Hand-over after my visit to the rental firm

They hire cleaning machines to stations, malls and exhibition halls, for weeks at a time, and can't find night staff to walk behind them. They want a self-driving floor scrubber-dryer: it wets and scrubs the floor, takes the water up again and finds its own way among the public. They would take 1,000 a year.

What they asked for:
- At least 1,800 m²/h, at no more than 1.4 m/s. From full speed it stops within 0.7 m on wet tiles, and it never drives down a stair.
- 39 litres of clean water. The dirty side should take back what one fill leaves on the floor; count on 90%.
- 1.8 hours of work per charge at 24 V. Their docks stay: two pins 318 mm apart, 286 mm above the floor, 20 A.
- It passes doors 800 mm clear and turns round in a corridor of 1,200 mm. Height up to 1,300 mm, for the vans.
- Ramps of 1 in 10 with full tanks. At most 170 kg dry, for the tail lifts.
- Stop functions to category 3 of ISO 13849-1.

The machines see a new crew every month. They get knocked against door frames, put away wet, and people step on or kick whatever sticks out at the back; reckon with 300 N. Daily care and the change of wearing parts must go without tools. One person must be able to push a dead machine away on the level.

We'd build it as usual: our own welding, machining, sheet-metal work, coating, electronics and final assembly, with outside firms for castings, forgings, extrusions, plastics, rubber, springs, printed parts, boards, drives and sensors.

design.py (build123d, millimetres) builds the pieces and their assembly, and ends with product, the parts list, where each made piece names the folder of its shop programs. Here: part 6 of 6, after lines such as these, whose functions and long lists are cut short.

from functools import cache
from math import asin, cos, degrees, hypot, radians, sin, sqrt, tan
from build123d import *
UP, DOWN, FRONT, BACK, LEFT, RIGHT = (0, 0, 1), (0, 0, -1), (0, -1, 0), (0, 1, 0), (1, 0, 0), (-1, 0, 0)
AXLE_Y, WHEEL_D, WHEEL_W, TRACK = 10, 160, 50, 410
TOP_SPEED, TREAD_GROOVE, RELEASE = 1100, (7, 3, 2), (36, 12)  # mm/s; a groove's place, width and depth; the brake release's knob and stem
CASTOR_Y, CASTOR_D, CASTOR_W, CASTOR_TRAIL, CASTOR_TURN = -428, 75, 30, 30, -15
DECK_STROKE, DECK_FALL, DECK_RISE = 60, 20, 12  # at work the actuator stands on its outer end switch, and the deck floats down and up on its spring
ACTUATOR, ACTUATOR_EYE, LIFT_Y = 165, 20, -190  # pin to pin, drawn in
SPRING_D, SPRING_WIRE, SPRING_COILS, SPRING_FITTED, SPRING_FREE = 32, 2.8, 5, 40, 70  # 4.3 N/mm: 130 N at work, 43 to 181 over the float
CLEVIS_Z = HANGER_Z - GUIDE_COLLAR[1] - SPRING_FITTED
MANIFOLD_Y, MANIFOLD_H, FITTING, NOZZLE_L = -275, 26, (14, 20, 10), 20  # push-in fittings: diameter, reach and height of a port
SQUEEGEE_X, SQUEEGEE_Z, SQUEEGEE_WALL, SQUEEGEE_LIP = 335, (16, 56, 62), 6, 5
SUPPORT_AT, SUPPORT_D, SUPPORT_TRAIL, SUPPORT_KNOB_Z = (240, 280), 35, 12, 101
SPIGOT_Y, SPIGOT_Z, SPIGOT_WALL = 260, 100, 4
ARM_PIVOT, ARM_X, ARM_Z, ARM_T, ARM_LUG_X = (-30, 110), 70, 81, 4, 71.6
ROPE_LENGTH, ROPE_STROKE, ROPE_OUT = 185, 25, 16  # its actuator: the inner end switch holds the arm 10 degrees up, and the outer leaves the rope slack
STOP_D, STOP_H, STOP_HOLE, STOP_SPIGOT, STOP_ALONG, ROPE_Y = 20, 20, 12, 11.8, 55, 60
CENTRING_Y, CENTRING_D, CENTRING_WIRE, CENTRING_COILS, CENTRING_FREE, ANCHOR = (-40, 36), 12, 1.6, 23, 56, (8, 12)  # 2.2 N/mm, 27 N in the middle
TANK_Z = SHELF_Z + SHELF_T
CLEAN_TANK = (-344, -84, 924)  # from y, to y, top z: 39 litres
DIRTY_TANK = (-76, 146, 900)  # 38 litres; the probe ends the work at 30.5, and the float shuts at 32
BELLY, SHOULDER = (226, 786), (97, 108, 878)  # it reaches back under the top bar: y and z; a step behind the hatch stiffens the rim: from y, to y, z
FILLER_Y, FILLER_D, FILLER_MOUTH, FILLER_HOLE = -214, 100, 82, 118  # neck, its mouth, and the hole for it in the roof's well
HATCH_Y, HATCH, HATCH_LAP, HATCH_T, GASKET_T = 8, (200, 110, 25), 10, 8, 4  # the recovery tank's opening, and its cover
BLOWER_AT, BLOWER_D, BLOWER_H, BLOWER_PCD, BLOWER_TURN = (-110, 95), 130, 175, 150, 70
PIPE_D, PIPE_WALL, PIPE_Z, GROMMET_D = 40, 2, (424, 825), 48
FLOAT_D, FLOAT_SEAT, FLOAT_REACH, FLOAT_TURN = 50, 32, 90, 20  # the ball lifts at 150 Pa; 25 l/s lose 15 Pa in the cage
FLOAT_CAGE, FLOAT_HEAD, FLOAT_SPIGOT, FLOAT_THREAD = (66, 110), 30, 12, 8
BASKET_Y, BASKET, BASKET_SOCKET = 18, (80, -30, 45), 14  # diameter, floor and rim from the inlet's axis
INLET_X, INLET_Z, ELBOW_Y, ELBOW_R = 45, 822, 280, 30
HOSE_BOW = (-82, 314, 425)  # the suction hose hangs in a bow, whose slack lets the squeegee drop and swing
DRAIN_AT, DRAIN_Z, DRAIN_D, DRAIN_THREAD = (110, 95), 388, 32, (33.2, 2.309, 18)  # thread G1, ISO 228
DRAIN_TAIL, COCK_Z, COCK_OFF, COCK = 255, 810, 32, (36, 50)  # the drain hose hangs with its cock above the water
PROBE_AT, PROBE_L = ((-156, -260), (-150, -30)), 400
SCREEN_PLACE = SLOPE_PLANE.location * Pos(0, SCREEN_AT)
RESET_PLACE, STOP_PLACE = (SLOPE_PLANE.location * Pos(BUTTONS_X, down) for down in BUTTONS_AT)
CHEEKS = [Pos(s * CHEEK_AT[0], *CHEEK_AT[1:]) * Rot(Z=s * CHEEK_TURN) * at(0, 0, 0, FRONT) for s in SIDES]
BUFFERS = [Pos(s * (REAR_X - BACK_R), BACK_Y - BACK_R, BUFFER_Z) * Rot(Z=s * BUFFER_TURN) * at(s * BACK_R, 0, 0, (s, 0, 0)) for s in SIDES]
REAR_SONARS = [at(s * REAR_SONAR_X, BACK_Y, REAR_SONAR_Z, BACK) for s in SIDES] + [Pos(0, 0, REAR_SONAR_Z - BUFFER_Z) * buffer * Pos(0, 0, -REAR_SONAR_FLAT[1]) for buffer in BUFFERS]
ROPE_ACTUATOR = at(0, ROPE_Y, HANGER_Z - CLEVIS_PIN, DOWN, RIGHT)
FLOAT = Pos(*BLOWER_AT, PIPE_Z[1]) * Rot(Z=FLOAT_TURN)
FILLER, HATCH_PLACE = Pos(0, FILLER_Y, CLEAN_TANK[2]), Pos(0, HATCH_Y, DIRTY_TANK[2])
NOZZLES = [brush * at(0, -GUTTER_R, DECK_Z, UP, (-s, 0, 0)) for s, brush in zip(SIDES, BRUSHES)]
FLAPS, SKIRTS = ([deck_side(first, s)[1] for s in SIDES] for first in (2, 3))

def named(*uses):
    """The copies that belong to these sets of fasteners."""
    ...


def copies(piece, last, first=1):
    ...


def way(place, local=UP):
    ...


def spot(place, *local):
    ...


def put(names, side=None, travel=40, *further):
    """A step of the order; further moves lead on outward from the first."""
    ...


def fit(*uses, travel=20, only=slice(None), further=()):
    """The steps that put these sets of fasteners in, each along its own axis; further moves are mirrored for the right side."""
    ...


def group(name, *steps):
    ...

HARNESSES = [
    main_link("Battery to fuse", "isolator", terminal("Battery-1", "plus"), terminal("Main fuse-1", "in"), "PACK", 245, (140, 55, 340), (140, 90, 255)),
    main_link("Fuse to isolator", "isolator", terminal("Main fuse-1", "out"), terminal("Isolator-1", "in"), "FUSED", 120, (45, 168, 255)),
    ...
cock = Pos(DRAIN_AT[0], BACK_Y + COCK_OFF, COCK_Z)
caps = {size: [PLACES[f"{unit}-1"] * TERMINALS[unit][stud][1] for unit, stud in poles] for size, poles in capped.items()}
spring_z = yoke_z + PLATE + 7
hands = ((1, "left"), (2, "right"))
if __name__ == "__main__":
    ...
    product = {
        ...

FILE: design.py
        "springs": [
            {"copy": "Deck spring-1", "from": ["frame", (0, LIFT_Y, CLEVIS_Z + SPRING_FITTED)], "to": ["spring clevis", (0, LIFT_Y, CLEVIS_Z)]},
            {"copy": "Centring spring-1", "from": ["arm", (0, CENTRING_Y[0] + ANCHOR[0] / 2, spring_z)], "to": ["squeegee", (0, CENTRING_Y[1] - ANCHOR[0] / 2, spring_z)]},
        ],
        "rolls": {"along": FRONT, "wheels": [[f"{hand} wheel", f"Hub motor wheel-{k}"] for k, hand in hands]},
        "drives": [
            *({"joint": f"{hand} wheel", "by": [f"Hub motor stator-{k}", f"Hub motor wheel-{k}"], "rated": 15, "peak": 23, "speed": round(degrees(2 * TOP_SPEED / WHEEL_D)), "brake": True} for k, hand in hands),
            *({"joint": f"{hand} brush", "by": [f"Brush motor-{k}", f"Brush motor shaft-{k}"], "rated": 10, "peak": 20, "speed": 1200} for k, hand in hands),
            *({"joint": joint, "by": [f"{unit} body-1", f"{unit} rod-1"], "rated": newtons, "peak": newtons, "speed": speed, "brake": True} for unit, joint, newtons, speed in (("Actuator", "deck lift", 750, 10), ("Rope actuator", "squeegee lift", 1500, 5))),  # self-locking screws
        ],
        "tools": [{"on": "Clean tank-1", "at": (0, FILLER_Y, (TANK_Z + CLEAN_TANK[2]) / 2), "payload_kg": 39}],

        # Rails
        #   BATTERY 24 V, 68 A: pack, fuse 80 A, isolator, contactor's inlet (Main feed, 16 mm2). It is charged at 20 A through the two contacts in the fascia (Rear loom); the BMS keeps them dead off the dock, and reports charge, current and faults over CAN (Lower sensors).
        #   Drive rail 24 V, 65 A: contactor to the power board, which fuses each output.
        #   LOGIC 24 V, 4 A: fuse 10 A beside the contactor's inlet (Logic tap, Logic feed), then the control board. Its fuse 5 A feeds the computer, with its USB units and the lidar (70 W, 3.2 A with losses);
        #     its fuse 2 A feeds safety relay, 2D lidar, coil, eyes, beacon, and the converters for 5 V, 1 A and 3.3 V. The power board makes 12 V, 1 A for its gate drivers.
        # Stop circuit
        #   Both contacts of the stop button, and the two brake releases' contacts in series, go to the safety relay (Roof loom, Wheel motors, Safety link). Its first pair of outputs feeds the contactor's coil and the wheel drive's
        #   safe torque off (Drive bus), so the drives are cut and the brakes fall shut without the controller. That pair resets only through the reset button and the contactor's mirror contact (Contactor coil), and not while a brake is lifted by hand.
        #   The 2D lidar's protective field reaches 750 ahead of the bumper (Scanner and low camera). Anything in it drops the second pair, and the drive brakes to a creep of 0.15 m/s, which is also its limit in reverse.
        # Loads, their drivers and harnesses
        #   hub motors 2 x 12.5 A, their encoders and brakes: wheel drive, fuse 30 A (Drive supply, Wheel motors, Drive bus)
        #   brush motors 2 x 10.4 A: a MOSFET each, fuses 15 A (Left brush, Right brush); blower 14.6 A: MOSFET, fuse 20 A (Rear loom); a shunt in each tells the controller of overload or a dead motor (Board link)
        #   pump 1.3 A and valve 0.25 A: a MOSFET each (Pump and valve); lift actuators 2 x 1.5 A: an H-bridge each, run from end switch to end switch (Deck lift, Rear loom)
        #   eyes, beacon and contactor's coil: MOSFETs of the control board (Left face, Right face, Beacon, Contactor coil)
        #   ultrasonic and drop sensors and level probes: inputs of the control board (Lower sensors, Rear sensors, Left face, Right face, Roof loom)
        #   cameras and touchscreen: the computer's USB ports, 5 V; 2D lidar: 24 V from the safety relay, and its data by USB; 3D lidar: its powered Ethernet port
        "cables": [
            {"d": 2, "finish": "stainless steel", "through": [["rope rod", spot(ROPE_ACTUATOR, 0, 0, ROPE_LENGTH + ROPE_OUT + 12), DOWN], ["arm", (0, ROPE_Y, ARM_Z + ARM_T + 36), DOWN]]},  # a wire rope with a swaged loop through each eye
            {"d": PIPE_D + 4, "finish": "dark grey plastic", "through": [["squeegee", (0, SPIGOT_Y, SPIGOT_Z), UP], ["frame", HOSE_BOW, UP], ["frame", (INLET_X, ELBOW_Y, INLET_Z - 75), UP]]},  # the stretch suction hose, whose cuffs push over spigot and elbow
            {"d": DRAIN_D + 4, "finish": "dark grey plastic", "through": [["frame", (DRAIN_AT[0], DRAIN_TAIL, DRAIN_Z), BACK], ["frame", (DRAIN_AT[0], DRAIN_TAIL + 65, DRAIN_Z + 75), UP], ["frame", spot(cock, 0, 0, -COCK[1]), UP]]},  # the ribbed drain hose, with a worm clip on each cuff
        ],
        "harnesses": HARNESSES,
        "order": [
            put("Chassis-1"), put("Bumper carrier-1", DOWN), put(copies("Link lug", 2), BACK), put(copies("Arm lug", 2), DOWN), put(["Scanner plate-1", "Isolator bracket-1", *copies("Drop bracket", 2)], UP),
            put("Camera bracket-1", UP), put(copies("Short post", 2), LEFT), put(copies("Short post", 4, 3), RIGHT),
            group("castor", put(["Castor plate-1", "Castor fork-1", "Castor wheel-1"])), put("@castor", DOWN, 110), *fit("castor"), *fit("castor nuts", travel=11.5, further=[(100, 0, 0)]),
            put(["Cable grommet-1", "Actuator grommet-1"], UP), put("Bumper-1", FRONT, 200), put(copies("Drop sensor", 2), UP), *fit("drop sensors"),

            group("yoke", put("Yoke-1"), put("Swing boss-1", UP), put("Swing bush-1", DOWN), put("Swing bush-2", UP), put("Spring anchor-2", UP)),
            group("arm", put("Squeegee arm-1"), put("King pin-1", UP), put("Arm bridge-1", UP), put([*copies("Swing stop", 2), "Spring anchor-1"], DOWN), put("Eye bolt-1", UP), *fit("rope eye"),
                  put("@yoke", DOWN), *fit("swing washer", "swing"), put("Centring spring-1", LEFT, 20)),
            put("Link bush-9", RIGHT, 10), put("Link bush-10", LEFT, 10), put("@arm", DOWN, 60), put("Arm pin-1", RIGHT, 170), put(copies("Large clip", 10, 9), DOWN, 20),
            *(group(f"bracket {k}", put(f"Wheel bracket-{k}"), put(f"Tip arm-{k}", side), *fit("tip arms", only=slice(2 * k - 2, 2 * k)), put(f"Tip wheel-{k}", side), put(f"Tip axle-{k}", side)) for k, side in ((1, RIGHT), (2, LEFT))),
            put(["@bracket 1", "@bracket 2"], DOWN), *fit("brackets"),
            *(put([f"Hub motor stator-{k}", f"Hub motor wheel-{k}", f"Brake release-{k}"], DOWN, 120) for k in (1, 2)), *fit("axle washers", "axles", travel=30),

            *(group(f"link {k}", put(f"Link-{k}"), put([f"Link bush-{k}", f"Link bush-{k + 4}"], RIGHT if k % 2 else LEFT, 10)) for k in range(1, 5)),
            *(group(f"hub {k}", put(f"Brush hub-{k}"), put(copies("Drive pin", 3 * k, 3 * k - 2) + copies("Magnet", 3 * k, 3 * k - 2), DOWN)) for k in (1, 2)),
            group("deck", put("Deck-1"), *fit("skirt nuts", travel=10, further=[(0, 0, -60)]), put(copies("Deck lug", 2), UP), put(["Manifold-1", *copies("Nozzle", 2)], UP), *fit("nozzles", "manifold"),
                  put(["@link 1", "@link 3"], LEFT), put(["@link 2", "@link 4"], RIGHT), put(copies("Link pin", 4, 3), RIGHT, 85), put(copies("Large clip", 8, 5), DOWN, 18),
                  put(["Actuator body-1", "Actuator rod-1"], UP, 60), put(copies("Rod spacer", 2), BACK), put("Rod pin-1", RIGHT, 70), put(copies("Large clip", 12, 11), DOWN, 18),
                  put("Clevis-1", UP), put("Clevis pin-1", RIGHT, 50), put(copies("Small clip", 2), BACK, 15),
                  *(put([f"Brush motor-{k}", f"Brush motor shaft-{k}"], UP, 50) for k in (1, 2)), *fit("motors"), put(["@hub 1", "@hub 2"], DOWN), *fit("hub washers", "hubs"),
                  *(put(f"{piece}-{k + 1}", way(side), 20) for piece, sides in (("Side skirt", SKIRTS), ("Skirt strip", SKIRTS), ("Front flap", FLAPS), ("Flap strip", FLAPS)) for k, side in enumerate(sides)), *fit("skirts")),
            put("@deck", DOWN, 370), put(copies("Link pin", 2), RIGHT, 335), put(copies("Large clip", 4), DOWN, 18),

            put("Battery-1", UP, 200), *fit("battery"), put("Main fuse-1", UP), *fit("fuse"), put("Isolator-1", FRONT), *fit("isolator"),
            put("Pump-1", UP), *fit("pump"), put("Water valve-1", UP), put(copies("Blower mount", 3), UP), *fit("blower nuts"), put("Blower-1", UP), *fit("blower", travel=200), put("Pipe coupler-1", UP),
            put("Scanner-1", FRONT, 70), *fit("scanner"), put("Depth camera-3", FRONT), *fit("cameras", only=slice(4, 6)),

            group("upper frame", put("Cross bar-4"), put("Rail-1", LEFT), put("Rail-2", RIGHT), put(copies("Front post", 2), FRONT), put(copies("Rear post", 2), BACK), put("Shelf-1", UP, 520), put("Rail-3", LEFT), put("Rail-4", RIGHT),
                  put(copies("Cross bar", 2), FRONT), put("Cross bar-3", BACK), put(copies("Top bar", 2), UP), put(copies("Foot", 4), DOWN),
                  put(["Hanger-1", "Rope hanger-1"], DOWN), put("Spring guide-1", DOWN), put([*copies("Long post", 3), "Strainer plate-1"], LEFT), put(copies("Long post", 6, 4), RIGHT), put(copies("Long post", 10, 7) + copies("Handle post", 4), BACK), *fit("tray nuts", "frame nuts"),
                  put(copies("Tie mount", 4), DOWN), put(copies("Tie mount", 7, 5), DOWN), put("Guide bush-1", DOWN), put("Guide bush-2", UP, 60), put("Clevis-2", DOWN), *fit("rope clevis"), put(["Rope actuator body-1", "Rope actuator rod-1"], DOWN), put("Clevis pin-2", BACK, 50), put(copies("Small clip", 4, 3), LEFT, 15)),
            put("Deck spring-1", UP), put("@upper frame", UP, 260), *fit("feet", travel=22, further=[(120, 0, 0)]), *fit("feet nuts"), put("Spring screw-1", UP, 120), put("Strainer-1", LEFT), *fit("strainer"),

            group("tray", put("Tray-1"), put(named("standoffs", "unit nuts"), BACK, 15), put(["Power board-1", "Control board-1", "Wheel drive-1", "Computer-1", "Contactor-1", "Logic fuse-1", "Safety relay-1"], FRONT), *fit("boards", "units")),
            put(copies("Tray mount", 4), FRONT), put("@tray", FRONT, 120), *fit("tray"),
            group("top sensor bar", put("Sensor bar-1"), put("Depth camera-1", FRONT), *fit("cameras", only=slice(0, 2))),
            group("middle sensor bar", put("Middle bar-1"), put(copies("Bar grommet", 6, 3), FRONT, 15), put("Depth camera-2", FRONT), *fit("cameras", only=slice(2, 4))),
            group("low bar", put("Low bar-1"), put(copies("Bar grommet", 2), FRONT, 15)),
            put(["@top sensor bar", "@middle sensor bar", "@low bar"], FRONT, 100), *fit("bars"),
            *(put(f"Terminal cap M{size}-{k + 1}", way(place), 12) for size, places in caps.items() for k, place in enumerate(places)),

            group("face", put("Visor-1"), *fit("face inserts"), put(copies("Ball stud", 16, 15), BACK, 20), put(copies("Eye ring", 2), BACK), put(copies("Eye board", 2), BACK), *fit("eyes"), put("Face camera-1", BACK),
                  *(put([f"Cheek sensor-{k + 1}", f"Cheek window-{k + 1}"], way(cheek, DOWN), 20) for k, cheek in enumerate(CHEEKS))),
            put("@face", FRONT, 200), *fit("face", travel=16),
            group("brow", put("Brow-1"), *fit("brow inserts"), put("Pane-1", FRONT), put("Beacon grommet-1", UP, 15), put("Brow strip-1", BACK)),
            group("turret", put("Lidar seat-1"), put([*copies("Lidar dowel", 2), "Seat ring-1"], UP), put("Lidar-1", UP), put("@brow", DOWN, 100), put("Lidar plate-1", DOWN, 8, (0, 120, 0)), *fit("lidar", travel=100)),
            put("@turret", FRONT, 180), *fit("turret", travel=25), *fit("brow", travel=16),
            *fit("beacon legs"), put("Beacon plate-1", UP), *fit("beacon plate"), put(["Beacon base-1", "Beacon lens-1"], UP), *fit("beacon"),
            *(group(f"flank {k}", put(f"Flank-{k}"), *fit("flank nuts", only=slice(k - 1, k)), put(copies("Panel grommet", 5 * k, 5 * k - 4), side, 15), put(f"Stripe-{k}", side)) for k, side in ((1, LEFT), (2, RIGHT))),
            put("@flank 1", LEFT), put("@flank 2", RIGHT), *fit("flanks"),
            group("fascia", put("Fascia-1"), *(put([f"Ultrasonic pair-{k}", *copies("Ultrasonic horn", 2 * k, 2 * k - 1)], BACK) for k in (1, 2)), put(copies("Charging contact", 2), FRONT), *fit("contact washers", "contacts")),
            put("@fascia", FRONT, 260), *fit("fascia", "fascia sides"), *fit("lug washers", "lug nuts", travel=15, further=[(0, 0, 54), (0, -150, 0)]),
            *(group(f"tongue {k}", put(f"Shell tongue-{k}"), *fit("tongue nuts", only=slice(k - 1, k))) for k in (1, 2)),
            group("shell", put("Front shell-1"), put(copies("Ball stud", 14, 11), BACK, 20), put("Pane-2", FRONT), put("@tongue 1", RIGHT), put("@tongue 2", LEFT)), put("@shell", FRONT, 640), *fit("shell"),

            group("clean tank", put("Clean tank-1"), put("Stem seal-1", UP), put("Outlet boss-1", DOWN), put("Outlet elbow-1", DOWN)),
            group("recovery tank", put("Recovery tank-1"), put("Drain boss-1", DOWN), put("Stem seal-2", UP), put("Pipe seal-1", DOWN), put("Pipe seal-2", BACK), put("Standpipe-1", DOWN, 350),
                  {**put(["Float head-1", "Float cage-1", "Demister-1", "Float ball-1"], UP, FLOAT_SPIGOT + 2, (-BLOWER_AT[0] - FLOAT_REACH / 2, HATCH_Y - BLOWER_AT[1], 0), (0, 0, 190)), "turn": {"at": spot(FLOAT), "axis": UP, "angle": 90 - FLOAT_TURN}}),
            *(group(f"strap {k}", put(f"{tank} strap-1"), put(f"Strap pad-{k}", DOWN)) for k, tank in ((1, "Clean"), (2, "Recovery"))),
            put("@recovery tank", UP, 35, (0, DIRTY_TANK[1] - BELLY[0], 0), (0, 0, 530)), put("@clean tank", UP, 580), put("Drain elbow-1", DOWN, 25, (0, 200, 0)),
            put(["@strap 1", "@strap 2"], UP, 110), *fit("straps"), put(copies("Level probe", 2), UP, PROBE_L + 10), put("Filler cap-1", UP, 25),

            group("rear cover", put("Rear cover-1"), put("Pipe clip-1", BACK), *fit("cock clip", travel=50), *fit("cock clip nut"), *(put(f"Rear sonar-{k + 1}", way(sonar), 25) for k, sonar in enumerate(REAR_SONARS)),
                  *(put([f"Cheek sensor-{k}", f"Cheek window-{k}"], FRONT, 20) for k in (3, 4))),
            put("Pipe coupler-2", BACK), put("@rear cover", BACK, 70), *fit("rear cover"), *(put(f"Corner buffer-{k + 1}", way(buffer)) for k, buffer in enumerate(BUFFERS)),
            put(["Inlet elbow-1", "Exhaust elbow-1"], BACK, 190), put("Drain valve-1", BACK), put(["Basket-1", "Basket lid-1"], FRONT, BASKET_SOCKET + 2, (0, 0, 120)),
            group("hatch", put("Hatch cover-1"), put("Hatch gasket-1", DOWN), put("Clamp knob-3", UP), *fit("hatch")), put("@hatch", UP),
            group("handle", put("Handle-1"), put(copies("Handle foot", 2), FRONT), *fit("handle ends")), put("@handle", BACK), *fit("handle"),
            group("lid", put("Tank lid-1"), *(put([f"Hinge fixed leaf-{k}", f"Hinge moving leaf-{k}"], UP) for k in (1, 2)), *fit("lid leaves"), *fit("lid leaf nuts", travel=7, further=[(0, 0, -30)])),
            group("roof", put("Roof-1"), put(["Filler seal-1", "Sump seal-1"], DOWN), put("Touchscreen-1", way(SCREEN_PLACE)), put(["Stop button-1", "Stop button head-1"], way(STOP_PLACE), 50), put("Reset button-1", way(RESET_PLACE)), put(copies("Button nut", 2), way(STOP_PLACE, DOWN)),
                  put("@lid", UP), *fit("roof leaves"), *fit("roof leaf nuts", travel=7, further=[(0, 0, -30)])),
            put("@roof", UP, 220), *fit("roof washers", "roof", travel=50),
            group("left panel", put("Left panel-1"), put(copies("Ball stud", 5), RIGHT, 20)), put("@left panel", LEFT),
            group("right panel", put("Right panel-1"), put(copies("Ball stud", 10, 6), LEFT, 20)), put("@right panel", RIGHT),

            group("squeegee", put("Squeegee plate-1"), put(["Front wall-1", "Rear wall-1", *copies("Weld boss", 6, 5)], DOWN), put(["Hose spigot-1", *copies("Weld boss", 4)], UP),
                  put("Front blade-1", FRONT), put("Front band-1", FRONT), put("Rear blade-1", BACK), put("Rear band-1", BACK), *fit("bands"),
                  *(put([f"Support stem-{k}", f"Support fork-{k}", f"Support wheel-{k}"], DOWN, 120) for k in (1, 2)), *fit("supports", travel=50), put(copies("Support knob", 2), UP),
                  *(put(copies(piece, 2), UP, 55) for piece in ("Roller stud", "Roller sleeve", "Guide roller")), *fit("roller washers", travel=35), put(copies("Support knob", 4, 3), UP, 35)),
            put("@squeegee", BACK, 150), put(copies("Clamp knob", 2), UP, 25), put(copies("Brush", 2), DOWN, 45),
        ],
        "show": [
            {"move": {"deck lift": DECK_STROKE, "deck float": -DECK_FALL, "squeegee lift": ROPE_OUT, "castor swivel": -90 - CASTOR_TURN, "lid": 80}, "seconds": 1.5},
            {"move": {"lid": 0}, "light": True, "seconds": 0.8},
            {"move": {"deck lift": 0, "deck float": 0, "squeegee lift": 0, "left brush": -360, "right brush": 360}, "seconds": 1.5},
            *({"move": {"roll": roll, "left brush": -turn, "right brush": turn, "squeegee swing": swing, "castor wheel": -round(degrees(2 * roll / CASTOR_D)),
                        **{f"{hand} support wheel": round(degrees(2 * roll / SUPPORT_D)) for _, hand in hands}}, "seconds": 1.5, "steady": True} for roll, turn, swing in ((500, 2160, 15), (1000, 3960, 0))),
        ],
        "carries": [{"on": ["Clean tank-1"], "newtons": 390}],
        "spec": {
            "grams": 150000,
            "volts": 24,
            "run_hours": 1.8,  # 1440 Wh at about 800 W
            "flows": [
                *({"of": "water", "bar": 3, "in": spot(FILLER), "out": spot(nozzle, 0, 0, 3 - NOZZLE_L), "bore": 4} for nozzle in NOZZLES),
                {"of": "air", "bar": 0.15, "in": (0, SPIGOT_Y, SQUEEGEE_Z[1]), "out": (*BLOWER_AT, PIPE_Z[0] - 20), "bore": 25},
            ],
        },
    }
